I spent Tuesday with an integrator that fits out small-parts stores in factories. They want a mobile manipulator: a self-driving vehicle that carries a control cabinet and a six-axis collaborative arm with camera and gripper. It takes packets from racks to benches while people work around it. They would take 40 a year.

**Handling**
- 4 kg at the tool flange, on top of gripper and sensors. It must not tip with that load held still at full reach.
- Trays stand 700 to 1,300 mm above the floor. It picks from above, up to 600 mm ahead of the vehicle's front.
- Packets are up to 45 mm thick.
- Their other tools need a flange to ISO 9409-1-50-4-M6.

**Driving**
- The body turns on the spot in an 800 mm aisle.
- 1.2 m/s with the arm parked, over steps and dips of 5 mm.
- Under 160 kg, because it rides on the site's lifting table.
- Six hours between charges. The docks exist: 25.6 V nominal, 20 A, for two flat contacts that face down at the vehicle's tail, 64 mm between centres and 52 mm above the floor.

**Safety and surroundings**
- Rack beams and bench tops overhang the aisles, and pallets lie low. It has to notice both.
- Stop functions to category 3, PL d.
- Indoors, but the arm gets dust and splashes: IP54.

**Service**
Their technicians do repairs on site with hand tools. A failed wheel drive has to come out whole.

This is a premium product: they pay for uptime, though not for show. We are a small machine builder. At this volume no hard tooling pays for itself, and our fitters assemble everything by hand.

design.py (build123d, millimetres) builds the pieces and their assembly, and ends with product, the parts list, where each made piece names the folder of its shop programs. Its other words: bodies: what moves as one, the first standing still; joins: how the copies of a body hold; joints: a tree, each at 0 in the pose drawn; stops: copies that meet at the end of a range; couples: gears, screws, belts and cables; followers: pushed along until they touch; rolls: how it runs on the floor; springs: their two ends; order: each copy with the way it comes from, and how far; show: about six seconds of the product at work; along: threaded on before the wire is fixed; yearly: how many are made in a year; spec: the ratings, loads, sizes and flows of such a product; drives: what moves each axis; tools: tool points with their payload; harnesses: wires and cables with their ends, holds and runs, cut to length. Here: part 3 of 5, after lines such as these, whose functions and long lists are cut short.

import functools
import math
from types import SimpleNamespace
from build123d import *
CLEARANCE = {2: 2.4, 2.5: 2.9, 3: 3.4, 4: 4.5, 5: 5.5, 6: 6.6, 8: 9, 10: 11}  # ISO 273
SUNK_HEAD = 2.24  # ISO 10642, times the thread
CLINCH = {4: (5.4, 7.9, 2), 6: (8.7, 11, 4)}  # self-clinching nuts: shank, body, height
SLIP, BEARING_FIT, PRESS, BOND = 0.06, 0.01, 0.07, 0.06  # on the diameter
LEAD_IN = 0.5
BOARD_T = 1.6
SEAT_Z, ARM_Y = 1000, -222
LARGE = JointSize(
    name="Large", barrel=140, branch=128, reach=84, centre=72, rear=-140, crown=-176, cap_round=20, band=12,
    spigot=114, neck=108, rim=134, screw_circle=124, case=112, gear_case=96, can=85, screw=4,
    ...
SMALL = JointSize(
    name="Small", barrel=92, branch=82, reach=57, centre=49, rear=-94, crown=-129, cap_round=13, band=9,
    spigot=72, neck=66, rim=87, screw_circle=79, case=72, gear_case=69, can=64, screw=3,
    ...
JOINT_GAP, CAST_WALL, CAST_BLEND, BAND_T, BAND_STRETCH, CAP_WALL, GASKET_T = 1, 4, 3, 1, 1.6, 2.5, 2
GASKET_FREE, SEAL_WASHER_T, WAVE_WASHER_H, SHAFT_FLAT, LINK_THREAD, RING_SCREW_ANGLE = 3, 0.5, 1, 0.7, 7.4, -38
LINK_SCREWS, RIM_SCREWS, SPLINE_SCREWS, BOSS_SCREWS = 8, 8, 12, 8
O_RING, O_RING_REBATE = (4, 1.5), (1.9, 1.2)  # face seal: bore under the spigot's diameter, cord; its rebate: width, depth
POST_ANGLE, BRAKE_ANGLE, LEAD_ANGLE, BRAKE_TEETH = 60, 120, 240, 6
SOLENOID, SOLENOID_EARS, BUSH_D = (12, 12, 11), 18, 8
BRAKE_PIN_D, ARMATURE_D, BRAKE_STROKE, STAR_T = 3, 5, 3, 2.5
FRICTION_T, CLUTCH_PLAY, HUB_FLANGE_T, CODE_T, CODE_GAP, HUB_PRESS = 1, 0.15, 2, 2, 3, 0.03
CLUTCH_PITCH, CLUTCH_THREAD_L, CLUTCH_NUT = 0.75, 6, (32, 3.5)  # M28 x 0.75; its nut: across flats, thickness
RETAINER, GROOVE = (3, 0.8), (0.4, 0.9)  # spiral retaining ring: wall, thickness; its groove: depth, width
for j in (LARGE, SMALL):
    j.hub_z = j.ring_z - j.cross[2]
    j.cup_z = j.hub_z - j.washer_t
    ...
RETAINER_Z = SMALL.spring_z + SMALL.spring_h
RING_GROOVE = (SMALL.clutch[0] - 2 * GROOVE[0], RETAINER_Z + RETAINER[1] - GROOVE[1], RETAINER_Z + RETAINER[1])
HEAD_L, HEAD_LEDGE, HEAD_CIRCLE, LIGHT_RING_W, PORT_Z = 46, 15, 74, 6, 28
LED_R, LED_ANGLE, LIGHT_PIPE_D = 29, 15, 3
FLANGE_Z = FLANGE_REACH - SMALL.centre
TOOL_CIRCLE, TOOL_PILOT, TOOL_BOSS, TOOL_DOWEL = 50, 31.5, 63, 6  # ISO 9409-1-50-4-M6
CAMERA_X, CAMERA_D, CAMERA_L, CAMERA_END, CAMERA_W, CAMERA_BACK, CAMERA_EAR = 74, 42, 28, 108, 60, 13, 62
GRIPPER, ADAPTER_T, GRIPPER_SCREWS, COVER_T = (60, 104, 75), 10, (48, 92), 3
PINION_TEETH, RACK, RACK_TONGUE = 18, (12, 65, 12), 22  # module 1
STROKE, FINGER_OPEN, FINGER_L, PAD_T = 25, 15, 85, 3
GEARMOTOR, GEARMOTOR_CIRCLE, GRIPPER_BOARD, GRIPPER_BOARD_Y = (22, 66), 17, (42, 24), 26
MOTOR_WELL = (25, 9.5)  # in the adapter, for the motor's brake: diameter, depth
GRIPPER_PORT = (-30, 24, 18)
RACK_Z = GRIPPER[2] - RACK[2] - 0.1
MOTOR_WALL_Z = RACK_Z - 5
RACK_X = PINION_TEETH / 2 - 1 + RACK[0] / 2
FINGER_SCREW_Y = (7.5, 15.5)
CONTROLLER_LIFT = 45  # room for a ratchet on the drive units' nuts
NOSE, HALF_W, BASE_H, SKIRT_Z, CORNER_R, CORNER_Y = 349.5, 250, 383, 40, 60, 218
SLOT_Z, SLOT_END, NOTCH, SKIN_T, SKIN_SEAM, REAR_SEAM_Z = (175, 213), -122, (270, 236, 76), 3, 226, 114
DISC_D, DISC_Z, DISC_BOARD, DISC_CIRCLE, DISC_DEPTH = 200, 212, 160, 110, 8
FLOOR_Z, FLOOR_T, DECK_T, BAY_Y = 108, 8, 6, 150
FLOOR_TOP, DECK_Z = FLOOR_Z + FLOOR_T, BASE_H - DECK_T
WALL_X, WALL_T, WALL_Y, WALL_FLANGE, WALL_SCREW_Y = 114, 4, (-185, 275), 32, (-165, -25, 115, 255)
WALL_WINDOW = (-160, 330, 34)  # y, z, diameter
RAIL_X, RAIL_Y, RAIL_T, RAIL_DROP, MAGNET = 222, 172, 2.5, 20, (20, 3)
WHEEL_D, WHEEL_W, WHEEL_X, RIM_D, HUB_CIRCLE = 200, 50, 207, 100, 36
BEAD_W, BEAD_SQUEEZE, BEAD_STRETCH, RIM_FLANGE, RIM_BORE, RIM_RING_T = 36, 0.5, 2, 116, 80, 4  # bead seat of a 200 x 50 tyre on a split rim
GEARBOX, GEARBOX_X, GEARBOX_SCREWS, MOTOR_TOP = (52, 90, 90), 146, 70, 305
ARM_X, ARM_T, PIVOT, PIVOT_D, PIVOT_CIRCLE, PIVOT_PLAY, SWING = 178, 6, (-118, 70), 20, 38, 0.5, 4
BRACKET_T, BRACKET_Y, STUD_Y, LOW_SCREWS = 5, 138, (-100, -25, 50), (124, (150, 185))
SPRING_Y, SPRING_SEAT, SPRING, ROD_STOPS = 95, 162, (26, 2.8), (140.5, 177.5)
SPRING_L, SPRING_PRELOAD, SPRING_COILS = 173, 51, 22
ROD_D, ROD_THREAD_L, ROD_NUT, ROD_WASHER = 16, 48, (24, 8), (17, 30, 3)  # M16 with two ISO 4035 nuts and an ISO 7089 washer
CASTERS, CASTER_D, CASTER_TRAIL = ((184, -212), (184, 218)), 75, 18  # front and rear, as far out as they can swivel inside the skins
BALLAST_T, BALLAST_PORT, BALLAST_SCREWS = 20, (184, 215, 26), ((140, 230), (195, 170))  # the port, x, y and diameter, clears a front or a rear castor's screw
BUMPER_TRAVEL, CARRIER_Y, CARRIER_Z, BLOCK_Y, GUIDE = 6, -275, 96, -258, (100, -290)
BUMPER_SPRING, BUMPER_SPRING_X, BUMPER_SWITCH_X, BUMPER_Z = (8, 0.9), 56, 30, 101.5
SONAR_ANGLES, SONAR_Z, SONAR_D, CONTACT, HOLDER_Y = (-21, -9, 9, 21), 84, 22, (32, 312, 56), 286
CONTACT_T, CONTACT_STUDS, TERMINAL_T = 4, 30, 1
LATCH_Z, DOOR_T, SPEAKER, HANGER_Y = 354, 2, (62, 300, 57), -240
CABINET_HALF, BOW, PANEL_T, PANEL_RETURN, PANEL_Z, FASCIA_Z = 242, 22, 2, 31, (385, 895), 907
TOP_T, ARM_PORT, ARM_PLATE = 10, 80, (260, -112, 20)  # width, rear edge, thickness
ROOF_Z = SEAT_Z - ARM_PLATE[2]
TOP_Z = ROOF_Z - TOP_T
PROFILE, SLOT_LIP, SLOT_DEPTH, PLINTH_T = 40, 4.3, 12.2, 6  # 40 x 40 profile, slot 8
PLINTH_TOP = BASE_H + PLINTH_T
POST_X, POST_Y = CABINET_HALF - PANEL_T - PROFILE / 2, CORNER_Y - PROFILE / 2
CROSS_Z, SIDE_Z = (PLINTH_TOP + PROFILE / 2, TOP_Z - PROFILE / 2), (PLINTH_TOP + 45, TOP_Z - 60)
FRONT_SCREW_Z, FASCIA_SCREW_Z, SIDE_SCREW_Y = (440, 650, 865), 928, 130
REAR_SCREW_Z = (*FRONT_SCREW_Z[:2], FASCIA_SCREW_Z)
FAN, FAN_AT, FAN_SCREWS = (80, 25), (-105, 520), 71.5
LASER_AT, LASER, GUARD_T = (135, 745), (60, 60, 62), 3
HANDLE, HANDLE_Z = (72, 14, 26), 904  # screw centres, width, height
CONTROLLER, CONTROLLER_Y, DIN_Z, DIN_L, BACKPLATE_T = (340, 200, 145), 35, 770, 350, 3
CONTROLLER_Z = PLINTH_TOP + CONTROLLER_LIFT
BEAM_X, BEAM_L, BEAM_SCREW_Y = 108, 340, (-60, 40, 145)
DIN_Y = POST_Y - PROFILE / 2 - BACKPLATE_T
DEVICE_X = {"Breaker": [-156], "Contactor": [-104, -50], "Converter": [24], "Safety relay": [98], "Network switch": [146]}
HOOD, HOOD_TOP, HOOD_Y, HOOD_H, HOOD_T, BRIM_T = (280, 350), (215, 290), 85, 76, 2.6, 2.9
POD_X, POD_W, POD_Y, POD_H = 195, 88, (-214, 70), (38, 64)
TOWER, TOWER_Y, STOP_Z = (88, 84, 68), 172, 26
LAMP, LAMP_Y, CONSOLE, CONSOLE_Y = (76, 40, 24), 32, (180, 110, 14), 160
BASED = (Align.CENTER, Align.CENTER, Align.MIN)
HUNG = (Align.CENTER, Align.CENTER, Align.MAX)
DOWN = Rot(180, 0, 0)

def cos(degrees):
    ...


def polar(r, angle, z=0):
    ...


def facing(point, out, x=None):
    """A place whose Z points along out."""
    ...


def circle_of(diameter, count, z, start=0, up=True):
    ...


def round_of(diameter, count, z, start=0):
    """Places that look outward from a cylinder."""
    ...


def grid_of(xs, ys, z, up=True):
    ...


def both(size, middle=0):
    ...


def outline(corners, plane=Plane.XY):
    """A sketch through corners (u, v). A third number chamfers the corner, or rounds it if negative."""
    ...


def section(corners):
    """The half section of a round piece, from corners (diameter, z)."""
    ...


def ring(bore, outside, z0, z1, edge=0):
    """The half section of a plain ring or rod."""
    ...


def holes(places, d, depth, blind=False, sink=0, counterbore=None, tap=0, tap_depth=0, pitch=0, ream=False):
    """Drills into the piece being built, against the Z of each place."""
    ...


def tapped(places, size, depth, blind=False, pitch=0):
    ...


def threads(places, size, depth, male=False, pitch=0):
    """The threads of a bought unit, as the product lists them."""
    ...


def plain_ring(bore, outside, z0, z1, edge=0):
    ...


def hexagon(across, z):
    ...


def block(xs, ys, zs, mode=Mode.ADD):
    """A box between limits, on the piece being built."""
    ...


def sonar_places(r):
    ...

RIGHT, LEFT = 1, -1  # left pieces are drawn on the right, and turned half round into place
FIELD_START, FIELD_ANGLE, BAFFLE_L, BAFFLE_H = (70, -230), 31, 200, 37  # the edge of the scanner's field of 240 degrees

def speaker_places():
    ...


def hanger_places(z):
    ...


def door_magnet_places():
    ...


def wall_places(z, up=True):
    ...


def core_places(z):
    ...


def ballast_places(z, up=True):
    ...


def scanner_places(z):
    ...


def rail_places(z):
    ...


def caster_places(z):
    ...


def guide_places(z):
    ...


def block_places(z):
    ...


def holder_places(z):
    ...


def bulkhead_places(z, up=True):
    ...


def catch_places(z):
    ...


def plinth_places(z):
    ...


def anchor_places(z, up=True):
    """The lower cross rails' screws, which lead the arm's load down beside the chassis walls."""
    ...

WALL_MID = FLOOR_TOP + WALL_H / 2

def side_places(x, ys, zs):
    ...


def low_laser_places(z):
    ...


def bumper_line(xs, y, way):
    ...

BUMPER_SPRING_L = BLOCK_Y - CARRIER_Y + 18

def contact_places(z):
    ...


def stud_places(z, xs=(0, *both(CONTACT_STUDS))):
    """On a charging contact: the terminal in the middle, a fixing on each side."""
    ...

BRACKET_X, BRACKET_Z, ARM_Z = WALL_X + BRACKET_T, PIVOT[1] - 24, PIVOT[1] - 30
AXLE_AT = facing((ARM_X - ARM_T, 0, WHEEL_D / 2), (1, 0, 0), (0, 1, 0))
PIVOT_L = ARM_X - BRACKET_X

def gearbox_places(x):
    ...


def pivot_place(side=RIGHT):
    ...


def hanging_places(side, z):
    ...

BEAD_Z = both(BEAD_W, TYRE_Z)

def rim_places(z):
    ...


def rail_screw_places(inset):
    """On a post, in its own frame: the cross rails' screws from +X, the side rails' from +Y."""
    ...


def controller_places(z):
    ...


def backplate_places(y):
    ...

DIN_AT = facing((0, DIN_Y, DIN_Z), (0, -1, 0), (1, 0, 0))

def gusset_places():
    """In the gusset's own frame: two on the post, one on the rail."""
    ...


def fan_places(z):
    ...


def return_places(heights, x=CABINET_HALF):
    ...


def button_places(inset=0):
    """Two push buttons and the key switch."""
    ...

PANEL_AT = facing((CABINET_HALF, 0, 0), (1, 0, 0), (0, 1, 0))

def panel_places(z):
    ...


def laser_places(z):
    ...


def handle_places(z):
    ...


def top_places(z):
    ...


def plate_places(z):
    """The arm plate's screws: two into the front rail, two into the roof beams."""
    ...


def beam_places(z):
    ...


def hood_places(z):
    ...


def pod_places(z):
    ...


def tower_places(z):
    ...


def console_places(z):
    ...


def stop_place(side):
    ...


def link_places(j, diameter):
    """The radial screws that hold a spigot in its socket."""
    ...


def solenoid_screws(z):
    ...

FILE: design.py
def turned_clutch_nut(bore=LARGE.clutch[0]):
    return plain_ring(bore, LARGE.clutch[1], LARGE.spring_z - CLUTCH_NUT[1], LARGE.spring_z, 0.3)


def make_clutch_nut():
    """Sets a large clutch against a torque gauge once it is run in, and is held by thread locker: 2.2 N m in J2 and J3, 1.6 times the shoulder's load; 0.4 N m in J1, under the tyres' grip."""
    turned = turned_clutch_nut()
    with BuildPart() as nut:
        add(turned)
        block(both(CLUTCH_NUT[0]), both(LARGE.can), (LARGE.code_z, LARGE.star_z), Mode.INTERSECT)
    return nut.part


def make_brake_disc(j):
    """Star that only friction couples to the hub: when the pin catches it in motion, it slips and brakes the motor."""
    with BuildPart() as disc:
        with BuildSketch(Plane.XY.offset(j.star_z)):
            Circle(j.brake_d / 2)
            with PolarLocations(j.brake_d / 2 + 1, BRAKE_TEETH):
                RectangleRounded(8, j.brake_d / 3, 1.5, mode=Mode.SUBTRACT)
            Circle((j.clutch[0] + CLUTCH_PLAY) / 2, mode=Mode.SUBTRACT)
        extrude(amount=STAR_T)
    return disc.part


def make_friction_washer(j):
    """Keyed on the hub's two flats; one lies dry on each face of the star."""
    bore = j.clutch[0] + CLUTCH_PLAY
    with BuildSketch() as keyed:
        Circle(bore / 2)
        Rectangle(bore - 2 * SHAFT_FLAT, 2 * bore, mode=Mode.INTERSECT)
    with BuildPart() as washer:
        with BuildSketch():
            Circle(j.clutch[1] / 2)
            add(keyed.sketch, mode=Mode.SUBTRACT)
        extrude(amount=FRICTION_T)
    return washer.part


def make_clutch_spring(j):
    return plain_ring(j.clutch[0] + 0.3, j.clutch[1] - 1, j.spring_z, j.spring_z + j.spring_h)


def make_light_clutch_spring():
    return make_clutch_spring(LARGE)


def make_retaining_ring():
    return plain_ring(RING_GROOVE[0], RING_GROOVE[0] + 2 * RETAINER[0], RETAINER_Z, RETAINER_Z + RETAINER[1])


def brake_pin_place():
    return facing((-SOLENOID[0] / 2, 0, 5.25), (-1, 0, 0))


def make_brake_solenoid():
    chamber = brake_pin_place() * plain_ring(0, ARMATURE_D + SLIP, -9, BRAKE_STROKE - 5)
    with BuildPart() as solenoid:
        Box(*SOLENOID, align=BASED)
        with Locations((-1, 0, 0)):
            Box(7, SOLENOID_EARS + 6, 1.5, align=BASED)
        holes(solenoid_screws(1.5), CLEARANCE[2.5], 1.5)
        holes([brake_pin_place()], BRAKE_PIN_D + SLIP, 9)
        add(chamber, mode=Mode.SUBTRACT)
    return solenoid.part


def make_brake_pin():
    """Drawn pulled in, as under power; the solenoid's spring throws it between the disc's teeth."""
    with BuildPart() as pin:
        revolve(section([(0, -9), (ARMATURE_D, -9), (ARMATURE_D, -5), (BRAKE_PIN_D, -5), (BRAKE_PIN_D, 3, 0.3), (0, 3)]), Axis.Z)
    return pin.part


def make_cross_inner(j):
    return plain_ring(j.cross[0], (j.cross[0] + j.cross[1]) / 2 - 0.1, j.hub_z, j.ring_z)


def make_cross_outer(j):
    return plain_ring((j.cross[0] + j.cross[1]) / 2, j.cross[1], j.hub_z, j.ring_z, LEAD_IN)


def make_bearing_inner(j):
    return plain_ring(j.ball[0], j.race, 0, j.ball[2])


def make_bearing_outer(j):
    return plain_ring(j.race + 0.1, j.ball[1], 0, j.ball[2], 0.3)


def make_tube_bearing_inner(j):
    return plain_ring(j.tube_ball[0], j.tube_race, 0, j.tube_ball[2])


def make_tube_bearing_outer(j):
    return plain_ring(j.tube_race + 0.1, j.tube_ball[1], 0, j.tube_ball[2], 0.2)


def make_lip_seal(j):
    """Drawn as sold: the lip under the shaft's size, the rubber jacket over the seat's."""
    bore, d, w, top = j.seal[0] - 0.5, j.seal[1] + 0.2, j.seal[2], -JOINT_GAP
    with BuildPart() as seal:
        revolve(section([(bore + 1, top), (d, top), (d, top - w, LEAD_IN), (d - 2.4, top - w), (d - 2.4, top - 1.2), (bore + 3, top - 1.2), (bore + 2, top - w + 1), (bore, top - w + 1), (bore, top - w + 1.6)]), Axis.Z)
    return seal.part


def make_o_ring(j):
    with BuildPart() as cord:
        Torus((j.spigot - O_RING[0] + O_RING[1]) / 2, O_RING[1] / 2)
    return cord.part


def make_circular_spline(j):
    with BuildPart() as spline:
        revolve(ring(j.cup + 0.4, j.spline, j.wall_z, j.wall_z + j.spline_w, LEAD_IN), Axis.Z)
        holes(circle_of(j.spline_circle, SPLINE_SCREWS, j.wall_z + j.spline_w), CLEARANCE[j.screw], j.spline_w)
    return spline.part


def make_flexspline(j):
    with BuildPart() as cup:
        revolve(section([(j.pilot, j.cup_z, 0.3), (j.boss, j.cup_z), (j.boss, j.cup_z - 2), (j.cup, j.cup_z - 2, -1.5), (j.cup, j.wall_z), (j.cup - 1.6, j.wall_z), (j.cup - 1.6, j.cup_z - 2.8, -0.7),
                         (j.boss, j.cup_z - 2.8), (j.boss, j.cup_z - j.boss_t), (j.pilot, j.cup_z - j.boss_t)]), Axis.Z)
        holes(circle_of(j.boss_circle, BOSS_SCREWS, j.cup_z), j.boss_screw, j.boss_t)
    return cup.part


def make_wave_generator(j):
    """Ordered with a flatted bore for the hollow shaft."""
    top, plug = j.wall_z + j.spline_w, j.cup * 0.72
    with BuildPart() as generator:
        revolve(section([(0, j.wall_z), (j.cup - 2, j.wall_z), (j.cup - 2, top, LEAD_IN), (j.cup - 6, top), (j.cup - 6, top - 1), (plug, top - 1), (plug, top), (0, top)]), Axis.Z)
        extrude(Pos(0, 0, j.wall_z) * flatted(j.journal, SHAFT_FLAT), j.spline_w, mode=Mode.SUBTRACT)
    return generator.part


def make_stator(j):
    """Lamination stack with its potted end windings."""
    bore, d, long = j.stator
    z = j.stator_z
    with BuildPart() as stator:
        revolve(section([(bore + 3, z), (d, z, LEAD_IN), (d, z - long + 3), (d - 2, z - long + 3), (d - 2, z - long, -1), (bore + 2, z - long, -1), (bore + 2, z - long + 3), (bore, z - long + 3), (bore, z - 3), (bore + 3, z - 3)]), Axis.Z)
    return stator.part


def make_rotor(j):
    bore, d, long = j.rotor
    with BuildPart() as rotor:
        revolve(section([(bore, j.stator_z - 3, LEAD_IN), (d, j.stator_z - 3), (d, j.stator_z - 3 - long), (bore, j.stator_z - 3 - long)]), Axis.Z)
    return rotor.part


def make_code_disc(j):
    return plain_ring(*j.code, j.code_z, j.code_z + CODE_T)


def ring_screw_place(j):
    return round_of(j.tube[1] + 12, 1, j.tube_z + 2.75, RING_SCREW_ANGLE)


def make_magnet_ring(j):
    """Its set screw holds the gap to the head, and frees it for a change of board."""
    with BuildPart() as magnet:
        revolve(ring(j.tube[1], j.tube[1] + 12, j.tube_z, j.tube_z + 5.5, 0.3), Axis.Z)
        holes(ring_screw_place(j), 3, 7)
    return magnet.part


def encoder_head(high):
    with BuildPart() as head:
        Box(4, 5, high, align=BASED)
    return head.part


def make_optical_head():
    return encoder_head(2)


def make_magnetic_head():
    return encoder_head(2.4)


def round_board(d, bore, circle, notches=()):
    with BuildPart() as board:
        with BuildSketch():
            Circle(d / 2)
            Circle(bore / 2, mode=Mode.SUBTRACT)
            with PolarLocations(circle / 2, 3, POST_ANGLE):
                Circle(1.6, mode=Mode.SUBTRACT)
            for angle in notches:
                with Locations(polar(d / 2, angle)):
                    Circle(5.5, mode=Mode.SUBTRACT)
        extrude(amount=BOARD_T)
    return board.part


def make_drive_board(j):
    return round_board(j.board, j.tube[1] + 2, j.post_circle, (-LEAD_ANGLE, -BRAKE_ANGLE))


# ================================================================ hand
def camera_places(diameter):
    return [facing(polar(diameter / 2, a, PORT_Z - 4), polar(1, a)) for a in (-CAMERA_EAR, CAMERA_EAR)]


TOOL_PORT = facing((1.5 - SMALL.branch / 2, 0, PORT_Z), (-1, 0, 0))


def make_tool_head():
    j, seat = SMALL, SMALL.branch - 2 * BAND_T
    with BuildPart() as head:
        revolve(section([(j.spigot, 0, LEAD_IN), (seat, 0), (seat, j.band), (j.branch, j.band), (j.branch, HEAD_L - LIGHT_RING_W), (j.branch - 3, HEAD_L - LIGHT_RING_W), (j.branch - 3, HEAD_L), (j.neck, HEAD_L, LEAD_IN),
                         (j.neck, HEAD_LEDGE), (j.post_circle - 7, HEAD_LEDGE), (j.post_circle - 7, j.band), (j.spigot, j.band)]), Axis.Z)
        tapped(circle_of(j.post_circle, 3, HEAD_LEDGE, POST_ANGLE), 3, HEAD_LEDGE - j.band)
        tapped(circle_of(HEAD_CIRCLE, 6, HEAD_L, 30), 3, 7, blind=True)
        holes(link_places(j, seat), CLEARANCE[j.screw], (seat - j.spigot) / 2 + 1, sink=SUNK_HEAD * j.screw + 0.5)
        holes(round_of(j.branch, 1, PORT_Z), BUSH_D, 9)  # camera leads
        holes(round_of(j.branch - 3, 3, HEAD_L - LIGHT_RING_W / 2, LED_ANGLE), LIGHT_PIPE_D + 0.1, 7)  # light ways
        tapped(camera_places(j.branch), 4, 8.5)
        with Locations(TOOL_PORT):
            Cylinder(6, 3, align=BASED, mode=Mode.SUBTRACT)
        tapped([TOOL_PORT], 8, 7.5, pitch=1)
    return head.part

def make_light_pipe():
    """Leads a lamp's light from the board to the ring"""
    start, top = (LED_R, 0, HEAD_LEDGE + BOARD_T + 1.5), HEAD_L - LIGHT_RING_W / 2
    with BuildPart() as pipe:
        with BuildLine():
            FilletPolyline(start, (LED_R, 0, top), (SMALL.neck / 2 + 4, 0, top), radius=3)
        with BuildSketch(Plane(start)):
            Circle(LIGHT_PIPE_D / 2)
        sweep()
    return pipe.part


def make_light_ring():
    return plain_ring(SMALL.branch - 2.8, SMALL.branch + 0.6, HEAD_L - LIGHT_RING_W, HEAD_L - 0.1)


def make_tool_flange():
    j = SMALL
    with BuildPart() as flange:
        revolve(section([(0, HEAD_L - 1.3), (j.neck - SLIP, HEAD_L - 1.3, 0.3), (j.neck - SLIP, HEAD_L), (j.branch, HEAD_L), (j.branch, HEAD_L + 8, LEAD_IN), (TOOL_BOSS, HEAD_L + 8), (TOOL_BOSS, FLANGE_Z, LEAD_IN),
                         (TOOL_PILOT, FLANGE_Z, LEAD_IN), (TOOL_PILOT, FLANGE_Z - 6), (0, FLANGE_Z - 6)]), Axis.Z)
        holes(circle_of(HEAD_CIRCLE, 6, HEAD_L + 8, 30), CLEARANCE[3], 8, counterbore=(6, 3.5))
        tapped(circle_of(TOOL_CIRCLE, 4, FLANGE_Z, 45), 6, 11, blind=True)
        holes(circle_of(TOOL_CIRCLE, 1, FLANGE_Z, 90), TOOL_DOWEL, 8, blind=True, ream=True)
    return flange.part


def make_tool_board():
    return round_board(SMALL.neck - 1, 12, SMALL.post_circle)


def make_tool_socket():
    """M8 receptacle to IEC 61076-2-104, screwed in from outside."""
    with BuildPart() as body:
        extrude(hexagon(10, 0), 3)
        revolve(ring(0, 8, -6, 10, 0.4), Axis.Z)
    return body.part


def camera_outline(inset, z):
    half, end = CAMERA_W / 2 - inset, CAMERA_END - inset
    with BuildSketch(Plane.XY.offset(z)) as sketch:
        add(outline([(20, -half), (end, 2 - half, inset - 20), (end, half - 2, inset - 20), (20, half)]))
        Circle(SMALL.branch / 2 + 0.6 + inset, mode=Mode.SUBTRACT)
    return sketch.sketch


def camera_lid_places(z):
    return grid_of([46], both(CAMERA_W - 11), z, up=False)


def make_camera_housing():
    with BuildPart() as housing:
        extrude(camera_outline(0, CAMERA_BACK), FLANGE_Z - CAMERA_BACK)
        fillet(housing.faces().sort_by(Axis.Z)[-1].edges(), 2)
        revolve(Rot(0, 0, -CAMERA_EAR - 9) * ring(SMALL.branch, SMALL.branch + 6, CAMERA_BACK, HEAD_L - LIGHT_RING_W - 2), Axis.Z, 2 * CAMERA_EAR + 18)
        extrude(camera_outline(CAP_WALL, CAMERA_BACK), FLANGE_Z - CAMERA_BACK - 6, mode=Mode.SUBTRACT)
        with Locations(*camera_lid_places(CAMERA_BACK)):
            Cylinder(4, FLANGE_Z - CAMERA_BACK - 5, align=HUNG)
        holes(camera_lid_places(CAMERA_BACK), 2.3, 10)
        holes([Pos(CAMERA_X, 0, FLANGE_Z - 6) * DOWN], CAMERA_D - 4, 6, counterbore=(CAMERA_D + 0.3, 4))
        holes(round_of(SMALL.branch + 10, 1, PORT_Z), 10, 8)
        block((SMALL.branch / 2 + 2, CAMERA_X - CAMERA_D / 2 - 0.5), both(4), (PORT_Z + 5.2, PORT_Z + 7.7))  # tie bar for the coax
        holes(camera_places(SMALL.branch + 6), CLEARANCE[4], 4)
        holes([facing((CAMERA_END, 0, CAMERA_BACK + 10), (1, 0, 0))], 10.2, 4)
    return housing.part


def make_camera_lid():
    with BuildPart() as lid:
        extrude(camera_outline(0, CAMERA_BACK), -CAP_WALL)
        fillet(lid.faces().sort_by(Axis.Z)[0].edges(), 1.5)
        holes(camera_lid_places(CAMERA_BACK - CAP_WALL), 3.2, CAP_WALL)
    return lid.part


def make_camera():
    """Camera module: the lens in the middle of its ring lamp."""
    with BuildPart() as camera:
        revolve(section([(0, 0), (CAMERA_D, 0, 1), (CAMERA_D, CAMERA_L), (22, CAMERA_L), (18, CAMERA_L - 4), (14, CAMERA_L - 4), (14, CAMERA_L - 1, -2), (0, CAMERA_L - 1)]), Axis.Z)
    return camera.part


def make_guide_button():
    with BuildPart() as button:
        revolve(section([(0, -9), (10, -9), (10, 0), (13, 0), (13, 1.5, LEAD_IN), (9, 1.5), (9, 3.5, -1), (0, 3.5)]), Axis.Z)
    return button.part


def gripper_corners(z, up=True):
    return grid_of(both(GRIPPER_SCREWS[0]), both(GRIPPER_SCREWS[1]), z, up)


def cover_places(z):
    return grid_of(both(GRIPPER[0] - 10), both(GRIPPER[1] - 32), z)


def gripper_outline(z):
    with BuildSketch(Plane.XY.offset(z)) as sketch:
        RectangleRounded(*GRIPPER[:2], 8)
    return sketch.sketch


def make_gripper_adapter():
    with BuildPart() as adapter:
        extrude(gripper_outline(0), ADAPTER_T)
        Cylinder((TOOL_PILOT - SLIP) / 2, 4, align=HUNG)
        revolve(ring(0, MOTOR_WELL[0], ADAPTER_T - MOTOR_WELL[1], ADAPTER_T), Axis.Z, mode=Mode.SUBTRACT)
        holes(circle_of(TOOL_CIRCLE, 4, ADAPTER_T, 45), CLEARANCE[6], ADAPTER_T, counterbore=(11, 6.5))
        holes(circle_of(TOOL_CIRCLE, 1, ADAPTER_T, 90), TOOL_DOWEL, ADAPTER_T, ream=True)
        holes(gripper_corners(ADAPTER_T), CLEARANCE[4], ADAPTER_T)
    return adapter.part


def gripper_board_places(z):
    return grid_of(both(GRIPPER_BOARD[0] - 8), [GRIPPER_BOARD_Y + 7], z, up=False)


def make_gripper_body():
    with BuildPart() as body:
        extrude(gripper_outline(0), GRIPPER[2])
        with BuildSketch():  # room for motor and board
            RectangleRounded(GRIPPER[0] - 12, GRIPPER[1] - 24, 8.5)
        extrude(amount=MOTOR_WALL_Z, mode=Mode.SUBTRACT)
        with BuildSketch(Plane.XY.offset(RACK_Z)):  # rack ways, hard anodised and greased
            with Locations(*[(x, 0) for x in both(2 * RACK_X)]):
                RectangleRounded(RACK[0] + 0.1, GRIPPER[1] - 6, 3.5)
            Circle(PINION_TEETH / 2 + 2.5)
        extrude(amount=GRIPPER[2], mode=Mode.SUBTRACT)
        holes([Pos(0, 0, RACK_Z)], 10, 5, ream=True)
        holes(circle_of(GEARMOTOR_CIRCLE, 2, RACK_Z, 90), CLEARANCE[2], 5, counterbore=(4.2, 2.5))
        tapped(cover_places(GRIPPER[2]), 3, 8, blind=True)
        tapped(gripper_corners(0, up=False), 4, 8, blind=True)
        tapped([p * Pos(0, 0, -5) * DOWN for p in gripper_board_places(MOTOR_WALL_Z)], 3, 5)
        tapped([facing(GRIPPER_PORT, (-1, 0, 0))], 8, 6, pitch=1)
    return body.part


def make_gripper_cover():
    """Keeps the racks in their ways; the slots' ends stop them."""
    with BuildPart() as cover:
        extrude(gripper_outline(0), COVER_T)
        with Locations(*[Rot(0, 0, a) * Pos(RACK_X + 1.5, RACK_TONGUE / 2 - 2 + STROKE / 2 - 0.5, 0) for a in (0, 180)]):
            Box(RACK[0] - 2.6, RACK_TONGUE + STROKE + 1, COVER_T, align=BASED, mode=Mode.SUBTRACT)
        holes(cover_places(COVER_T), CLEARANCE[3], COVER_T, sink=SUNK_HEAD * 3)
    return cover.part


RACK_GAPS = [k * math.pi - FINGER_OPEN for k in range(-6, 8)]


def make_rack():
    """Drawn in the shut position; its tongue passes the cover and carries the finger."""
    pitch_x, end = PINION_TEETH / 2, RACK_TONGUE - 2
    half = lambda x: math.pi / 4 + 0.025 + (pitch_x - x) * math.tan(math.radians(20))
    with BuildPart() as rack:
        with Locations((RACK_X, end - RACK[1] / 2, 0)):
            Box(*RACK, align=BASED)
        with Locations((RACK_X + 1.5, end - RACK_TONGUE / 2, RACK[2])):
            Box(RACK[0] - 3, RACK_TONGUE, COVER_T + 0.6, align=BASED)
        for y in RACK_GAPS:
            extrude(outline([(x, y + side * half(x)) for x, side in ((pitch_x - 1.1, -1), (pitch_x + 1.25, -1), (pitch_x + 1.25, 1), (pitch_x - 1.1, 1))]), RACK[2], mode=Mode.SUBTRACT)
        tapped(grid_of([RACK_X + 1.5], FINGER_SCREW_Y, RACK[2] + COVER_T + 0.6), 4, 9.5, blind=True)
    return rack.part


def flatted(d, flat=0.5):
    """The section of a shaft with a flat."""
    with BuildSketch() as sketch:
        Circle(d / 2)
        with Locations((d - flat, 0)):
            Rectangle(d, d, mode=Mode.SUBTRACT)
    return sketch.sketch


def make_pinion():
    pitch_r = PINION_TEETH / 2
    base_r, root_r = pitch_r * cos(20), pitch_r - 1.25
    involute = lambda r: math.degrees(math.tan(math.acos(base_r / r)) - math.acos(base_r / r))
    half = lambda r: math.degrees((math.pi / 4 - 0.025) / pitch_r) + involute(pitch_r) - involute(r)
    radii = [base_r + (pitch_r + 1 - base_r) * k / 4 for k in range(5)]
    with BuildPart() as pinion:
        with BuildSketch():
            with BuildLine():
                for tooth in range(PINION_TEETH):
                    a, step = 360 * tooth / PINION_TEETH, 360 / PINION_TEETH
                    for side in (-1, 1):
                        Line(polar(root_r, a + side * half(base_r)), polar(base_r, a + side * half(base_r)))
                        Spline(*[polar(r, a + side * half(r)) for r in radii])
                    Line(polar(radii[-1], a - half(radii[-1])), polar(radii[-1], a + half(radii[-1])))
                    Line(polar(root_r, a + half(base_r)), polar(root_r, a + step - half(base_r)))
            make_face()
            add(flatted(6), mode=Mode.SUBTRACT)
        extrude(amount=10)
    return pinion.part


def make_finger():
    """Drawn in the shut position, standing on its rack's tongue."""
    with BuildPart() as finger:
        extrude(outline([(PAD_T, 0), (RACK_TONGUE - 2, 0), (RACK_TONGUE - 2, 14, -10), (PAD_T + 5, FINGER_L, -3), (PAD_T, FINGER_L)], Plane.YZ), 9, both=True)
        block((9, RACK_X + RACK[0] / 2), (PAD_T, RACK_TONGUE - 2), (0, 8))
        holes(grid_of([RACK_X + 1.5], FINGER_SCREW_Y, 8), CLEARANCE[4], 8)
    return finger.part


def make_finger_pad():
    with BuildPart() as pad:
        with BuildSketch():
            RectangleRounded(18, 45, 2)
        extrude(amount=PAD_T)
    return pad.part


def make_gripper_motor():
    d, long = GEARMOTOR
    with BuildPart() as motor:
        revolve(section([(0, -long), (d, -long, 1), (d, 0), (10 - SLIP, 0), (10 - SLIP, 2), (6.2, 2), (6.2, -8), (0, -8)]), Axis.Z)
        holes(circle_of(GEARMOTOR_CIRCLE, 2, 0, 90), 2, 5)
    return motor.part


def make_gripper_shaft():
    with BuildPart() as shaft:
        revolve(ring(0, 6 - BOND, -7.9, 6), Axis.Z)
        extrude(Pos(0, 0, 6) * flatted(6 - BOND), 10)
    return shaft.part


def make_gripper_board():
    with BuildPart() as board:
        with BuildSketch():
            RectangleRounded(*GRIPPER_BOARD, 4)
            with Locations(*[(x, -7) for x in both(GRIPPER_BOARD[0] - 8)]):
                Circle(1.6, mode=Mode.SUBTRACT)
        extrude(amount=BOARD_T)
    return board.part


def make_dowel():
    return plain_ring(0, 6, 0, 16, 0.6)


# ================================================================ putting it together
PIECES, PLACES, STEP_OF, BODIES = {}, {}, {}, {"chassis": []}
JOINS, JOINTS, COUPLES, FOLLOWERS, STOPS, SPRINGS, DRIVES, HARNESSES = [], [], [], [], [], [], [], []
X, Y, Z = Vector(1, 0, 0), Vector(0, 1, 0), Vector(0, 0, 1)
SCREW_STANDARD = {"Cap": "ISO4762 M", "Button": "ISO7380 M", "Sunk": "ISO10642 M", "Set": "ISO4026 M", "Tapping": "TAPPING "}  # machine screws are set with medium thread locker
ALU, ALU_SHEET, ALU_CAST = "aluminium 6061-T6", "aluminium 5052-H32", "aluminium A356"
ARM_GREY, CAP_GREY, BLACK = "#4a484c paint", "#58575a paint", "black plastic"


def made(name, material, finish, folder=None, **more):
    PIECES[name] = {"folder": (folder or name).lower().replace(" ", "_"), "material": material, "finish": finish, **more}


def bought(name, what, finish=None, grams=None, **more):
    PIECES[name] = {"bought": what, **({"finish": finish} if finish else {}), **({"grams": grams} if grams else {}), **more}


def screw(kind, d, length):
    piece = f"{kind} screw {'M' * (kind != 'Tapping')}{d}x{length}"
    bought(piece, f"{SCREW_STANDARD[kind]}{d}x{length}")
    return piece


def point(frame, p=(0, 0, 0)):
    return [round(v, 3) for v in (frame * Pos(p)).position]


def direction(frame, v=Z):
    return [round(c, 6) for c in (frame * Pos(v)).position - frame.position]


class Bench:
    """A sub-assembly: its pieces are placed in its own frame, in the order in which they go together."""

    def __init__(self, name, frame=Pos(), body="chassis"):
        self.name, self.frame, self.body, self.steps = name, frame, body, []

    def aside(self, name, body=None):
        return Bench(f"{self.name} {name}", self.frame, body or self.body)

    def place(self, piece, at=Pos(), body=None):
        PLACES.setdefault(piece, []).append(self.frame * at)
        copy = f"{piece}-{len(PLACES[piece])}"
        BODIES.setdefault(body or self.body, []).append(copy)
        return copy

    def step(self, copies, way=None, travel=200, **more):
        self.steps.append({"put": copies, **({"from": direction(self.frame, way), "travel": travel} if way is not None else {}), **more})
        STEP_OF.update(dict.fromkeys(copies, (self, self.steps[-1])))
        return copies

    def put(self, piece, at=Pos(), way=None, travel=200, body=None, join=None, **more):
        copy = self.step([self.place(piece, at, body)], way, travel, **more)[0]
        if join:
            JOINS.append([copy, *join])
        return copy

    def put_all(self, piece, places, travel=60, body=None, join=None):
        """Copies that each come in along their own Z."""
        by_way = {}
        for at in places:
            by_way.setdefault(tuple(direction(at)), []).append(self.place(piece, at, body))
        copies = [c for way, some in by_way.items() for c in self.step(some, way, travel)]
        if join:
            JOINS.extend([c, *join] for c in copies)
        return copies

    def screws(self, kind, d, length, places, body=None):
        return self.put_all(screw(kind, d, length), places, length + 4, body)

    def fit(self, other, way=None, travel=200):
        self.steps.append({"group": other.name, "steps": other.steps})
        return self.step(["@" + other.name], way, travel)[0]


def joint(name, on, moves, frame, axis=Z, kind="hinge", **more):
    JOINTS.append({"name": name, "type": kind, "on": on, "moves": moves, "at": point(frame), "axis": direction(frame, axis), **more})


def copies(piece, shape):
    return [place * shape for place in PLACES[piece]]


# ---------------------------------------------------------------- base
SKIN, CHASSIS_BLACK, HALF_TURN = "#d6d3da plastic", "#1c1c1e paint", Rot(0, 0, 180)
for name in ("Floor plate", "Deck", "Chassis wall", "Bulkhead"):
    made(name, ALU_SHEET, CHASSIS_BLACK)
for name in ("Front skin", "Door skin", "Bumper", "Rear skirt", "Right side skin", "Left side skin"):
    made(name, "PC-ABS", SKIN)
for name in ("Slot ceiling", "Slot baffle", "Slot floor"):
    made(name, "ABS", BLACK)
for name in ("Skin hanger", "Door skin frame", "Battery rail", "Bumper carrier", "Bumper block", "Sonar holder"):
    made(name, "PA12", BLACK)
for name in ("Swing arm", "Left swing arm", "Door catch", "Stop washer", "Skin rail", "Battery door", "Ballast"):
    made(name, "mild steel S235", "zinc steel")
for name in ("Drive bracket", "Left drive bracket"):
    made(name, "structural steel S355", "zinc steel")
made("Light dish", "PA12", "#b9b6bd paint")
made("Light lens", "acrylic", "#f2f0f6 plastic")
made("Light board", "FR4", "white plastic")
made("Charging contact", "copper", "nickel")
made("Pivot pin", "steel C45", "blackened steel")
made("Spring rod", "steel C45", "blackened steel", threads=threads([Pos(0, 0, DECK_Z - BRACKET_T)], ROD_D, ROD_THREAD_L, male=True))
made("Pivot hub", ALU, "aluminium")
made("Wheel rim", ALU, "aluminium")
made("Rim ring", ALU_SHEET, "aluminium")
made("Wheel spring", "spring steel", "blackened steel")
made("Bumper spring", "spring steel", "steel")
WHEEL_DRIVE = "brushless servo motor 24 V 200 W with 25:1 right-angle gearhead, 0.45 Nm brake, Hall sensors and encoder"
bought("Wheel motor", WHEEL_DRIVE, "#2b2b2e paint", 2600, threads=threads(gearbox_places(ARM_X - ARM_T), 6, 12))
bought("Wheel flange", WHEEL_DRIVE, "steel", 340, threads=threads(circle_of(HUB_CIRCLE, 4, 12), 6, 11))
bought("Tyre", "foam-filled tyre 200 x 50 for a 100 mm split rim", "dark grey rubber", 650, material="rubber NR")
bought("Pivot bush", "flanged plain bearing 20 x 23 x 16", "bronze", 15, material="sintered bronze")
bought("Caster mount", "sprung swivel castor 75 mm, 75 kg", "zinc steel", 170, threads=threads([Pos(0, 0, FLOOR_Z)], 10, 14))
bought("Caster fork", "sprung swivel castor 75 mm, 75 kg", "zinc steel", 320)
bought("Caster wheel", "sprung swivel castor 75 mm, 75 kg", "dark grey rubber", 110)
bought("Battery", "LiFePO4 battery pack 25.6 V 72 Ah 1.84 kWh with BMS protection, thermistor and 60 A fuse", BLACK, 19000)
bought("Core", "vehicle controller 24 V 45 W: computer, gyroscope, two 20 A wheel amplifiers, stop circuit, fused outlets", "aluminium", 3600, threads=threads(core_places(FLOOR_TOP), 6, 10))
bought("Scanner", "safety laser scanner 240 degrees 15 m, 24 V 5 W", BLACK, 1300, threads=threads(scanner_places(FLOOR_TOP), 5, 10))
bought("Low laser", "laser range sensor 4 m, 24 V 3 W", BLACK, 150, threads=threads(low_laser_places(CARRIER_Z), 4, 8))
bought("Sonar", "ultrasonic transducer 22 mm, 40 kHz", BLACK, 10)
bought("Speaker", "loudspeaker 57 mm, 8 ohm 3 W", BLACK, 60)
bought("Bumper switch", "plunger limit switch 8 mm, 24 V 1 A, 8 mm travel", BLACK, 3)
bought("Switch plunger", "plunger limit switch 8 mm, 24 V 1 A, 8 mm travel", "steel", 1.2)
bought("Shoulder screw", "shoulder screw ISO 7379 8 x 12, M6", "blackened steel", 11, threads=threads([Pos()], 6, 8, male=True))
bought("Door latch", "key-locked screw latch M6", "chrome", 30, threads=threads([Pos()], 6, 9, male=True))
bought("Magnet", "MAGNET {}x{}".format(*MAGNET))
bought("Stud", "STUD M6x20")
bought("Washer", "ISO7089 M6")
bought("Spring nut", f"ISO4035 M{ROD_D}")
bought("Spring seat", f"ISO7089 M{ROD_D}")
bought("Contact stud", "STUD M4x16")
for d in CLINCH:
    bought(f"Lock nut M{d}", f"ISO10511 M{d}")
    bought(f"Clinch nut M{d}", f"CLINCH M{d}")
bought("Grommet", "rubber grommet for a 34 mm hole in 4 mm sheet", "black rubber", 4, material="rubber EPDM")
SIDES = {"Right": (RIGHT, Rot()), "Left": (LEFT, HALF_TURN)}
ROLLING = []


def drive_unit(name, side, turn):
    """Bracket, swing arm, spring, motor and wheel: one replaceable unit."""
    swing, wheel, pivot = f"{name} swing", f"{name} wheel", pivot_place(side)
    b = Bench(f"{name} drive", turn)
    bracket = b.put("Drive bracket" if side == RIGHT else "Left drive bracket")
    for place in hanging_places(side, DECK_Z - BRACKET_T):
        b.put("Stud", place, -Z, 40, join=(bracket, "press"))
    b.put("Pivot pin", pivot, X)
    b.screws("Cap", 10, 20, [pivot * Pos(0, 0, -BRACKET_T) * DOWN])
    a = b.aside("arm", swing)
    hub = a.put("Pivot hub", pivot)
    a.put_all("Pivot bush", [pivot * Pos(0, 0, 5) * DOWN, pivot * Pos(0, 0, PIVOT_L - ARM_T - 1)], join=(hub, "press"))
    arm = a.put("Swing arm" if side == RIGHT else "Left swing arm", way=X)
    a.screws("Button", 5, 16, [pivot * p for p in circle_of(PIVOT_CIRCLE, 3, PIVOT_L)])
    motor, flange = a.step([a.place("Wheel motor"), a.place("Wheel flange", AXLE_AT, wheel)], -X)
    a.screws("Button", 6, 16, gearbox_places(ARM_X))
    b.fit(a, X)
    b.put_all("Stop washer", [pivot * Pos(0, 0, PIVOT_L + PIVOT_PLAY)])
    b.screws("Button", 6, 12, [pivot * Pos(0, 0, PIVOT_L + PIVOT_PLAY + 3)])
    strut, seat = b.aside("strut"), Pos(GEARBOX_X, side * SPRING_Y, 0)
    rod = strut.put("Spring rod", seat)
    for k in range(2):  # the second nut locks the first
        strut.put("Spring nut", seat * Pos(0, 0, SPRING_SEAT + SPRING_L + ROD_WASHER[2] + k * ROD_NUT[1]), Z, 60)
    strut.put("Spring seat", seat * Pos(0, 0, SPRING_SEAT + SPRING_L), -Z, 260)
    spring = strut.put("Wheel spring", seat * Pos(0, 0, SPRING_SEAT), -Z, 260)
    a.fit(strut, Z, 60)
    b.screws("Button", 6, 12, [seat * Pos(0, 0, DECK_Z)])
    washer, = b.put_all("Stop washer", [seat * Pos(0, 0, ROD_STOPS[0]) * DOWN], 100)
    b.screws("Button", 6, 12, [seat * Pos(0, 0, ROD_STOPS[0] - 3) * DOWN])
    w = b.aside("wheel", wheel)
    w.put("Wheel rim", AXLE_AT)
    tyre = w.put("Tyre", AXLE_AT, X)
    w.put("Rim ring", AXLE_AT, X)
    w.screws("Button", 5, 16, [AXLE_AT * p for p in rim_places(BEAD_Z[1] + RIM_RING_T)])
    b.fit(w, X)
    b.screws("Cap", 6, 16, [AXLE_AT * p for p in circle_of(HUB_CIRCLE, 4, 20)], wheel)
    joint(swing, "chassis", swing, turn * pivot * Pos(0, 0, PIVOT_L / 2), Z * side, range=[-SWING, SWING], holds_by="load")  # the floor holds it against its spring
    joint(wheel, swing, wheel, Pos(point(turn * AXLE_AT)), X)
    STOPS.extend([{"joint": swing, "at": -SWING, "between": [arm, washer]}, {"joint": swing, "at": SWING, "between": [arm, rod]}])
    SPRINGS.append({"copy": spring, "from": [swing, point(turn * seat, (0, 0, SPRING_SEAT))], "to": ["chassis", point(turn * seat, (0, 0, SPRING_SEAT + SPRING_L))]})
    DRIVES.append({"joint": wheel, "by": [motor, flange], "rated": 12, "peak": 25, "speed": 775, "brake": True})
    ROLLING.append([wheel, tyre])
    return b


def build_base(b):
    b.put("Floor plate")
    rails = []
    for name, (side, turn) in SIDES.items():
        channel = b.aside(f"{name} wall")
        wall = channel.put("Chassis wall", Pos(0, 0, WALL_MID) * Rot(0, 90 - 90 * side, 0))
        flanges = [p for p in wall_places(FLOOR_TOP + WALL_T) + wall_places(DECK_Z - WALL_T, up=False) if p.position.X * side > 0]
        web = [turn * p * DOWN for p in side_places(WALL_X - WALL_T, both(2 * LOW_SCREWS[0]), LOW_SCREWS[1])]
        channel.put_all("Clinch nut M6", flanges + web, join=(wall, "press"))
        channel.put("Grommet", facing((side * WALL_X, *WALL_WINDOW[:2]), X * side), in_place="opened")  # it is pinched into its hole
        rails.append(channel.put("Battery rail", Pos(0, WALL_SCREW_Y[2], 0) * turn, join=(wall, "glue"), path=[[0, 0, 4.3], [-side * 60, 0, 0]]))
        b.fit(channel, Z)
    b.screws("Button", 6, 16, wall_places(FLOOR_Z, up=False))
    b.step([b.place("Ballast", turn * Pos(0, 0, FLOOR_TOP + BALLAST_T / 2) * flip) for _, turn in SIDES.values() for flip in (Rot(), Rot(0, 180, 0))], Z)
    b.screws("Button", 6, 16, ballast_places(FLOOR_Z, up=False))  # before the castors, which would be in the way
    b.put("Core", way=Z, travel=300)
    b.screws("Button", 6, 16, core_places(FLOOR_Z))
    b.put("Scanner", way=Z)
    b.screws("Sunk", 5, 16, scanner_places(FLOOR_Z))
    cross = b.aside("bulkhead")
    cross.put_all("Clinch nut M6", bulkhead_places(FLOOR_TOP + WALL_T) + bulkhead_places(DECK_Z - WALL_T, up=False), join=(cross.put("Bulkhead"), "press"))
    b.fit(cross, Z, 300)
    b.screws("Button", 6, 16, bulkhead_places(FLOOR_Z, up=False))
    for k, at in enumerate(caster_places(0), 1):
        axle = at * facing((0, CASTER_TRAIL, CASTER_D / 2), X)
        *_, wheel = b.step([b.place("Caster mount", at), b.place("Caster fork", at, f"caster {k}"), b.place("Caster wheel", axle, f"caster wheel {k}")], -Z)
        joint(f"caster {k}", "chassis", f"caster {k}", at * Pos(0, 0, FLOOR_Z - 12))
        joint(f"caster wheel {k}", f"caster {k}", f"caster wheel {k}", axle)
        ROLLING.append([f"caster wheel {k}", wheel])
    b.screws("Cap", 10, 20, caster_places(FLOOR_TOP))
    deck = b.aside("deck")
    deck.put("Deck")
    keeper = deck.aside("catch")
    keeper.put_all("Clinch nut M6", [facing((0, WALL_Y[1] - 3, LATCH_Z), -Y)], join=(keeper.put("Door catch"), "press"))
    deck.fit(keeper, -Z)
    deck.screws("Button", 4, 8, catch_places(DECK_Z - 3))
    b.fit(deck, Z)
    b.screws("Button", 6, 16, wall_places(BASE_H) + bulkhead_places(BASE_H))
    for name, (side, turn) in SIDES.items():
        b.fit(drive_unit(name.lower(), side, turn), -Z, 400)
        b.put_all("Lock nut M6", [turn * p for p in hanging_places(side, BASE_H)])
        low = [turn * p for p in side_places(BRACKET_X, both(2 * LOW_SCREWS[0]), LOW_SCREWS[1])]
        b.put_all("Washer", low, 150)
        b.screws("Cap", 6, 16, [p * Pos(0, 0, 1.6) for p in low])
    for z in (DECK_Z, FLOOR_Z):
        for side, turn in SIDES.values():
            b.put("Skin rail", turn * Pos(0, 0, z), X * side)
        b.screws("Button", 4, 8, rail_places(z - RAIL_T))

    bar = b.aside("bumper block")
    holder = bar.put("Bumper block")
    for k, at in enumerate(bumper_line(BUMPER_SWITCH_X, BLOCK_Y, -1), 1):
        switch, plunger = bar.step([bar.place("Bumper switch", at), bar.place("Switch plunger", at, f"plunger {k}")], -Y)
        joint(f"plunger {k}", "chassis", f"plunger {k}", at, -Z, "slide", range=[0, BUMPER_TRAVEL])
        FOLLOWERS.append({"joint": f"plunger {k}", "between": [plunger, "Bumper carrier-1"], "toward": -1})
        JOINS.append([switch, holder, "glue"])
    for at in bumper_line(BUMPER_SPRING_X, BLOCK_Y + 8, -1):
        SPRINGS.append({"copy": bar.put("Bumper spring", at, -Y), "from": ["chassis", point(at)], "to": ["bumper", point(at, (0, 0, BUMPER_SPRING_L))]})
    b.fit(bar, -Z)
    b.screws("Cap", 4, 20, block_places(FLOOR_Z - 14))
    front = b.aside("bumper", "bumper")
    carrier = front.put("Bumper carrier")
    front.put("Low laser", way=-Y)
    front.screws("Cap", 4, 12, low_laser_places(FLOOR_Z - 6))
    skin = front.put("Bumper", way=-Y, join=(carrier, "glue"))
    front.put("Slot floor", way=Y, join=(skin, "glue"))
    b.fit(front, -Y)
    guides = b.put_all("Shoulder screw", guide_places(FLOOR_Z), 100)
    joint("bumper", "chassis", "bumper", Pos(0, GUIDE[1], BUMPER_Z), Y, "slide", range=[0, BUMPER_TRAVEL])
    STOPS.extend({"joint": "bumper", "at": at, "between": [carrier, guides[0]]} for at in (0, BUMPER_TRAVEL))

    rear = Bench("rear skirt", HALF_TURN)
    holder = rear.put("Sonar holder")
    for k, at in enumerate(contact_places(CONTACT[2] - CONTACT_T), 1):
        pad = rear.aside(f"contact {k}")
        copper = pad.put("Charging contact", at)
        for place in stud_places(0):
            pad.put("Contact stud", at * place, -Z, 30, join=(copper, "press"))
        rear.fit(pad, -Z, 40)
        rear.put_all("Lock nut M4", [at * p for p in stud_places(CONTACT_T + 4, both(CONTACT_STUDS))])
    rear.put("Rear skirt", way=-Y, join=(holder, "glue"))
    rear.put_all("Sonar", sonar_places(NOSE - 0.5), join=(holder, "glue"))
    b.fit(rear, Y)
    b.screws("Tapping", 4.2, 19, holder_places(FLOOR_TOP))
    battery = b.put("Battery", way=Y, travel=420)
    JOINS.extend([battery, rail, "rests"] for rail in rails)
    for at in contact_places(CONTACT[2] + TERMINAL_T):  # they clamp the charging leads' ring terminals to the copper, with no plastic in between
        b.put("Lock nut M4", HALF_TURN * at, path=[[0, 0, 14], [0, -50, 0], [0, 0, -90]])


def close_base(b):
    door = b.put("Battery door", facing((0, WALL_Y[1], 0), Y, -X), path=[[0, 0, 7], [0, 150, 0]])
    b.put_all("Door latch", [facing((0, WALL_Y[1] + DOOR_T, LATCH_Z), Y)])
    rear = Bench("door skin", HALF_TURN)
    frame = rear.put("Door skin frame", way=Y, join=(rear.put("Door skin"), "glue"))
    JOINS.extend([[magnet, door, "magnet"] for magnet in rear.put_all("Magnet", door_magnet_places(), join=(frame, "glue"))])
    b.fit(rear, Y)
    front = b.aside("front skin")
    ceiling = front.put("Slot ceiling")
    hanger = front.put("Skin hanger", way=Z, join=(ceiling, "glue"))
    front.put_all("Speaker", speaker_places(), join=(hanger, "glue"))
    for side in (RIGHT, LEFT):
        x, y, _ = Vector(FIELD_START) + polar(BAFFLE_L / 2, FIELD_ANGLE)
        front.put("Slot baffle", Pos(side * x, y + 2, SLOT_Z[1] - BAFFLE_H / 2) * Rot(0, 0, side * FIELD_ANGLE) * Rot(90, 0, 0), -Z, join=(ceiling, "glue"))
    front.put("Front skin", way=-Y, join=(ceiling, "glue"))
    b.fit(front, -Y, 300)
    b.screws("Tapping", 4.2, 19, hanger_places(BASE_H))
    for k, (name, (side, turn)) in enumerate(SIDES.items(), 1):
        flank, disc = Bench(f"{name} flank", turn), facing((HALF_W, 0, DISC_Z), X, Y)
        skin = flank.put(f"{name} side skin")
        dish = flank.put("Light dish", disc, X, join=(skin, "glue"))
        flank.put("Light board", disc * Pos(0, 0, -DISC_DEPTH - BOARD_T), -X)
        flank.screws("Tapping", 2.9, 8, [disc * p for p in circle_of(DISC_CIRCLE, 3, -DISC_DEPTH - BOARD_T, 90, up=False)])
        flank.put("Light lens", disc, X, join=(dish, "glue"))
        for rail, z in ((k, DECK_Z), (k + 2, FLOOR_Z)):
            magnets = flank.put_all("Magnet", [facing((HALF_W - SKIN_T, y, z - RAIL_DROP), -X) for y in both(2 * RAIL_Y)], join=(skin, "glue"))
            JOINS.extend([magnet, f"Skin rail-{rail}", "magnet"] for magnet in magnets)
        b.fit(flank, X * side)


# ---------------------------------------------------------------- cabinet
PANEL_WHITE = "#d6d3da paint"
for name in ("Right post", "Left post", "Cross rail", "Side rail", "Roof beam"):
    made(name, "aluminium 6063-T6", "aluminium")
for name in ("Front panel", "Right side panel", "Left side panel", "Laser guard"):
    made(name, ALU_SHEET, PANEL_WHITE)
for name in ("Pod", "Right tower", "Left tower", "Fascia boss"):
    made(name, "PA12", "#ecebef paint")
made("Fascia", ALU_SHEET, "#bdbbc2 paint")
made("Gap strip", "ABS", BLACK)
made("Cabinet floor", ALU_SHEET, CHASSIS_BLACK)
made("Top plate", ALU, CHASSIS_BLACK)
made("Arm plate", ALU, "aluminium")
made("Rear panel", "steel DC01", PANEL_WHITE)  # steel behind and aluminium in front keep the centre of gravity back from the arm
made("Backplate", "galvanised steel DX51D", "zinc steel")
made("Gusset", ALU_SHEET, "aluminium")
made("Hood", "ABS", BLACK)
for d, grams in ((5, 11), (8, 10)):
    bought(f"Slot nut M{d}", f"T-slot nut M{d} for slot 8", "zinc steel", grams, threads=threads([Pos(0, 0, -SLOT_LIP)], d, 6))
bought("DIN rail", "top-hat rail 35 x 7.5, EN 60715", "zinc steel", 125)
bought("Breaker", "DC circuit breaker, 2 poles, 40 A", "light grey plastic", 250)
bought("Contactor", "DC contactor, 2 poles, 63 A, coil 24 V 3 W with suppressor, mirror contact to IEC 60947-4-1", "dark grey plastic", 480)
bought("Converter", "DC-DC converter 24 V to 48 V, 20 A, 27 A peak, with inrush limiter and soft start", "aluminium", 1500)
bought("Safety relay", "two-channel safety relay 24 V 2 W, PL e, with cross-short detection, two delayed outputs, contactor feedback and monitored reset", "yellow plastic", 300)
bought("Network switch", "Ethernet switch, 5 ports, 24 V 2 W", "dark grey plastic", 200)
bought("Arm controller", "robot controller 48 V DC 60 W, 16 inputs, 16 outputs, terminated CAN port, two GMSL2 camera ports, 10 A arm fuse, brake resistor, steel case with fan", "#55565a paint", 7500)
bought("Fan", "fan 80 x 25 with filter, 24 V 2 W", BLACK, 90, threads=threads(fan_places(0), 4, 10))
bought("Side laser", "vertical laser range sensor 4 m, 24 V 3 W", BLACK, 200, threads=threads(laser_places(0), 4, 8))
bought("Push button", "lit push button 22 mm, 24 V 1 A", "#85858c paint", 30, threads=threads([Pos()], 22, 28, male=True, pitch=1))
bought("Key switch", "key switch 22 mm for automatic or hand mode, two contacts, 24 V 1 A", BLACK, 40, threads=threads([Pos()], 22, 28, male=True, pitch=1))
bought("Panel handle", f"bow handle, {HANDLE[0]} mm centres, M4", "dark grey plastic", 20, threads=threads(handle_places(0), 4, 10))
bought("Stop button", "emergency stop button 22 mm, two opening contacts, 24 V 3 A", "#b0141c plastic", 45, threads=threads([Pos()], 22, 28, male=True, pitch=1))
bought("Antenna", "Wi-Fi dome antenna with SMA socket", "#8c9690 plastic", 70, threads=threads([Pos()], 22, 9, male=True, pitch=1))
bought("Button nut", "panel nut M22 x 1", "nickel", 6, threads=threads([Pos(0, 0, 4)], 22, 4, pitch=1))
bought("Status lamp", "LED signal lamp, blue, 24 V 1 W", "#4636d0 plastic", 60, threads=threads(grid_of(both(LAMP[0] - 24), [0], 0, up=False), 3, 8))
CONSOLE_UNIT = "operator panel 24 V 3 W with screen, emergency stop, on, off and brake release buttons and key switch"
bought("Operator panel", CONSOLE_UNIT, "#77787c paint", 380, threads=threads(grid_of(both(CONSOLE[0] - 40), [0], 0, up=False), 4, 9))
bought("Panel stop", CONSOLE_UNIT, "#b0141c plastic", 10)
bought("Panel screen", CONSOLE_UNIT, BLACK, 15)

def build_cabinet(b):
    c = b.aside("cabinet")

    def slot_nuts(bench, d, places, way):
        for at in sorted(places, key=lambda p: p.position.dot(way)):
            bench.put(f"Slot nut M{d}", at, way, 600)

    face = CABINET_HALF - PANEL_T
    gussets = {side: Pos(side * POST_X, -CORNER_Y - 1.5, CROSS_Z[1]) * Rot(0, 0, 90 - 90 * side) * Rot(90, 0, 0) for side in (RIGHT, LEFT)}
    on_gusset = lambda side, at, y: facing((point(gussets[side] * at)[0], y, point(gussets[side] * at)[2]), -Y, direction(gussets[side] * at, X))
    ladders = []
    for name, (side, turn) in SIDES.items():
        ladder = c.aside(f"{name} frame")
        for z in SIDE_Z:
            ladder.put("Side rail", facing((side * POST_X, 0, z), Y, X), Z)
        slot_nuts(ladder, 5, [turn * PANEL_AT * p for p in panel_places(-PANEL_T)], Y)
        posts = {end: turn * Pos(POST_X, end * POST_Y, PLINTH_TOP) for end in (RIGHT, LEFT)}
        for hand, (end, _) in SIDES.items():
            ladder.put(f"{hand} post", posts[end], Y * side * end)
        returns = return_places((*FRONT_SCREW_Z, FASCIA_SCREW_Z), face) + [HALF_TURN * p for p in return_places(REAR_SCREW_Z, face)]
        slot_nuts(ladder, 5, [p for p in returns if p.position.X * side > 0] + [on_gusset(side, at, -CORNER_Y) for at in gusset_places()[:2]], Z)
        ladder.screws("Button", 8, 45, [at * Rot(0, 0, 90 - 90 * end) * p for end, at in posts.items() for p in rail_screw_places(SLOT_DEPTH + 0.3)[1]])
        ladders.append(ladder)
    for y in both(2 * POST_Y):
        for z in CROSS_Z:
            c.put("Cross rail", facing((0, y, z), X, Y), Z)
    slot_nuts(c, 8, top_places(TOP_Z) + plate_places(TOP_Z)[0] + anchor_places(PLINTH_TOP, up=False), X)
    slot_nuts(c, 5, backplate_places(DIN_Y + BACKPLATE_T) + [on_gusset(side, gusset_places()[2], -CORNER_Y) for side in gussets], X)
    for ladder, (side, turn) in zip(ladders, SIDES.values()):
        c.fit(ladder, X * side)
        c.screws("Button", 8, 45, [turn * Pos(POST_X, y, PLINTH_TOP) * p for y in both(2 * POST_Y) for p in rail_screw_places(SLOT_DEPTH + 0.3)[0]])
        c.put("Gusset", gussets[side], -Y)
        c.screws("Button", 5, 12, [on_gusset(side, at, -CORNER_Y - 3) for at in gusset_places()])
    c.put("Cabinet floor", way=-Z)
    c.screws("Button", 8, 16, anchor_places(BASE_H, up=False))
    b.fit(c, Z)
    b.screws("Cap", 6, 12, plinth_places(PLINTH_TOP))
    b.put_all(f"Standoff M5x{CONTROLLER_LIFT}", controller_places(PLINTH_TOP))
    b.put("Arm controller", way=Z, travel=620)
    b.screws("Button", 5, 12, controller_places(CONTROLLER_Z + 5))
    gear = Bench("switchgear", DIN_AT)
    gear.put_all("Clinch nut M4", grid_of(both(DIN_L - 20), [0], -BACKPLATE_T, up=False), join=(gear.put("Backplate"), "press"))
    rail = gear.put("DIN rail", way=Z)
    gear.screws("Button", 4, 6, grid_of(both(DIN_L - 20), [0], 1))
    for name, xs in DEVICE_X.items():
        for x in xs:
            b.put(name, DIN_AT * Pos(x, 0, 0), -Y, 450, join=(rail, "snap"))
    c.steps.append({"group": gear.name, "steps": gear.steps})
    c.step(["@" + gear.name], path=[[0, -6, 0], [0, 0, 20], [0, -24, 0], [0, 0, 600]])
    c.screws("Button", 5, 12, backplate_places(DIN_Y))

    top = b.aside("top")
    top.put("Top plate")
    for name, (side, _) in SIDES.items():
        at = Pos(side * POD_X, 0, ROOF_Z)
        pod, tower = Bench(f"{name} pod", at), Bench(f"{name} tower", at)
        pod.put("Pod")
        pod.put("Status lamp", Pos(0, LAMP_Y, POD_H[1]), Z)
        pod.screws("Button", 3, 8, grid_of(both(LAMP[0] - 24), [LAMP_Y], POD_H[1] - CAP_WALL, up=False))
        tower.put(f"{name} tower")
        tower.put("Antenna", Pos(0, TOWER_Y, TOWER[2]), Z)
        tower.put_all("Button nut", [Pos(0, TOWER_Y, TOWER[2] - 3) * DOWN], 80)
        tower.put_all("Stop button", [stop_place(side)])
        tower.put("Button nut", stop_place(side) * Pos(0, 0, -3) * DOWN, path=[[-side * 28, 0, 0], [0, 0, -60]])
        top.fit(pod, Z)
        top.fit(tower, Z)
        top.screws("Tapping", 4.2, 19, [at * p for p in pod_places(-TOP_T) + tower_places(-TOP_T)])
        beam = top.aside(f"{name} beam")
        beam.put("Roof beam", facing((side * BEAM_X, 0, CROSS_Z[1]), Y, X))
        slot_nuts(beam, 8, [p * Rot(0, 0, 90) for p in beam_places(TOP_Z) + plate_places(TOP_Z)[1] if p.position.X * side > 0], Y)
        top.fit(beam, -Z)
    top.screws("Button", 8, 20, beam_places(ROOF_Z))
    b.fit(top, Z)
    b.screws("Button", 8, 20, top_places(ROOF_Z))
    b.put("Arm plate", way=Z)
    b.screws("Cap", 8, 30, [p for pair in plate_places(SEAT_Z - 10) for p in pair])


def close_covers(b):
    close_base(b)
    hood, console = Bench("hood", Pos(0, HOOD_Y, ROOF_Z)), Pos(0, CONSOLE_Y - HOOD_Y, HOOD_H)
    hood.put("Hood")
    panel, stop, screen = hood.step([hood.place("Operator panel", console), hood.place("Panel stop", console * Pos(-60, 18, CONSOLE[2])), hood.place("Panel screen", console * Pos(12, 0, CONSOLE[2]))], Z)
    JOINS.extend([[stop, panel, "press"], [screen, panel, "glue"]])  # both come fitted in the unit, and the button latches when struck
    hood.screws("Button", 4, 10, console_places(HOOD_H - HOOD_T))
    b.fit(hood, Z, 20)
    b.screws("Button", 4, 10, hood_places(ROOF_Z + BRIM_T))
    for name, (side, turn) in SIDES.items():
        panel, fan, laser = Bench(f"{name} panel", turn * PANEL_AT), Pos(side * FAN_AT[0], FAN_AT[1]), Pos(side * LASER_AT[0], LASER_AT[1])
        panel.put(f"{name} side panel")
        panel.put("Fan", fan * Pos(0, 0, -PANEL_T), -Z)  # the right one blows in, the left one out
        panel.screws("Button", 4, 10, [fan * p for p in fan_places(0)])
        panel.put("Laser guard", laser, Z)
        panel.put("Side laser", laser * Pos(0, 0, GUARD_T), Z)
        panel.screws("Button", 4, 10, [laser * p for p in laser_places(-PANEL_T)])
        panel.put("Panel handle", way=Z)
        panel.screws("Button", 4, 10, handle_places(-PANEL_T))
        b.fit(panel, X * side)
        b.screws("Button", 5, 12, [turn * PANEL_AT * p for p in panel_places(0)])
    b.put("Rear panel", HALF_TURN, Y)
    b.screws("Button", 5, 12, [HALF_TURN * p for p in return_places(REAR_SCREW_Z)])
    band = b.aside("fascia")
    fascia = band.put("Fascia")
    band.put("Gap strip", way=Y, join=(fascia, "glue"))
    band.put("Fascia boss", way=-Y, join=(fascia, "glue"))
    band.put_all("Push button", button_places()[:2])
    band.put_all("Key switch", button_places()[2:])
    band.put_all("Button nut", [p * DOWN for p in button_places(PANEL_T + 0.2)])
    b.fit(band, -Y)
    b.put("Front panel", way=-Y)
    b.screws("Button", 5, 12, return_places((*FRONT_SCREW_Z, FASCIA_SCREW_Z)))
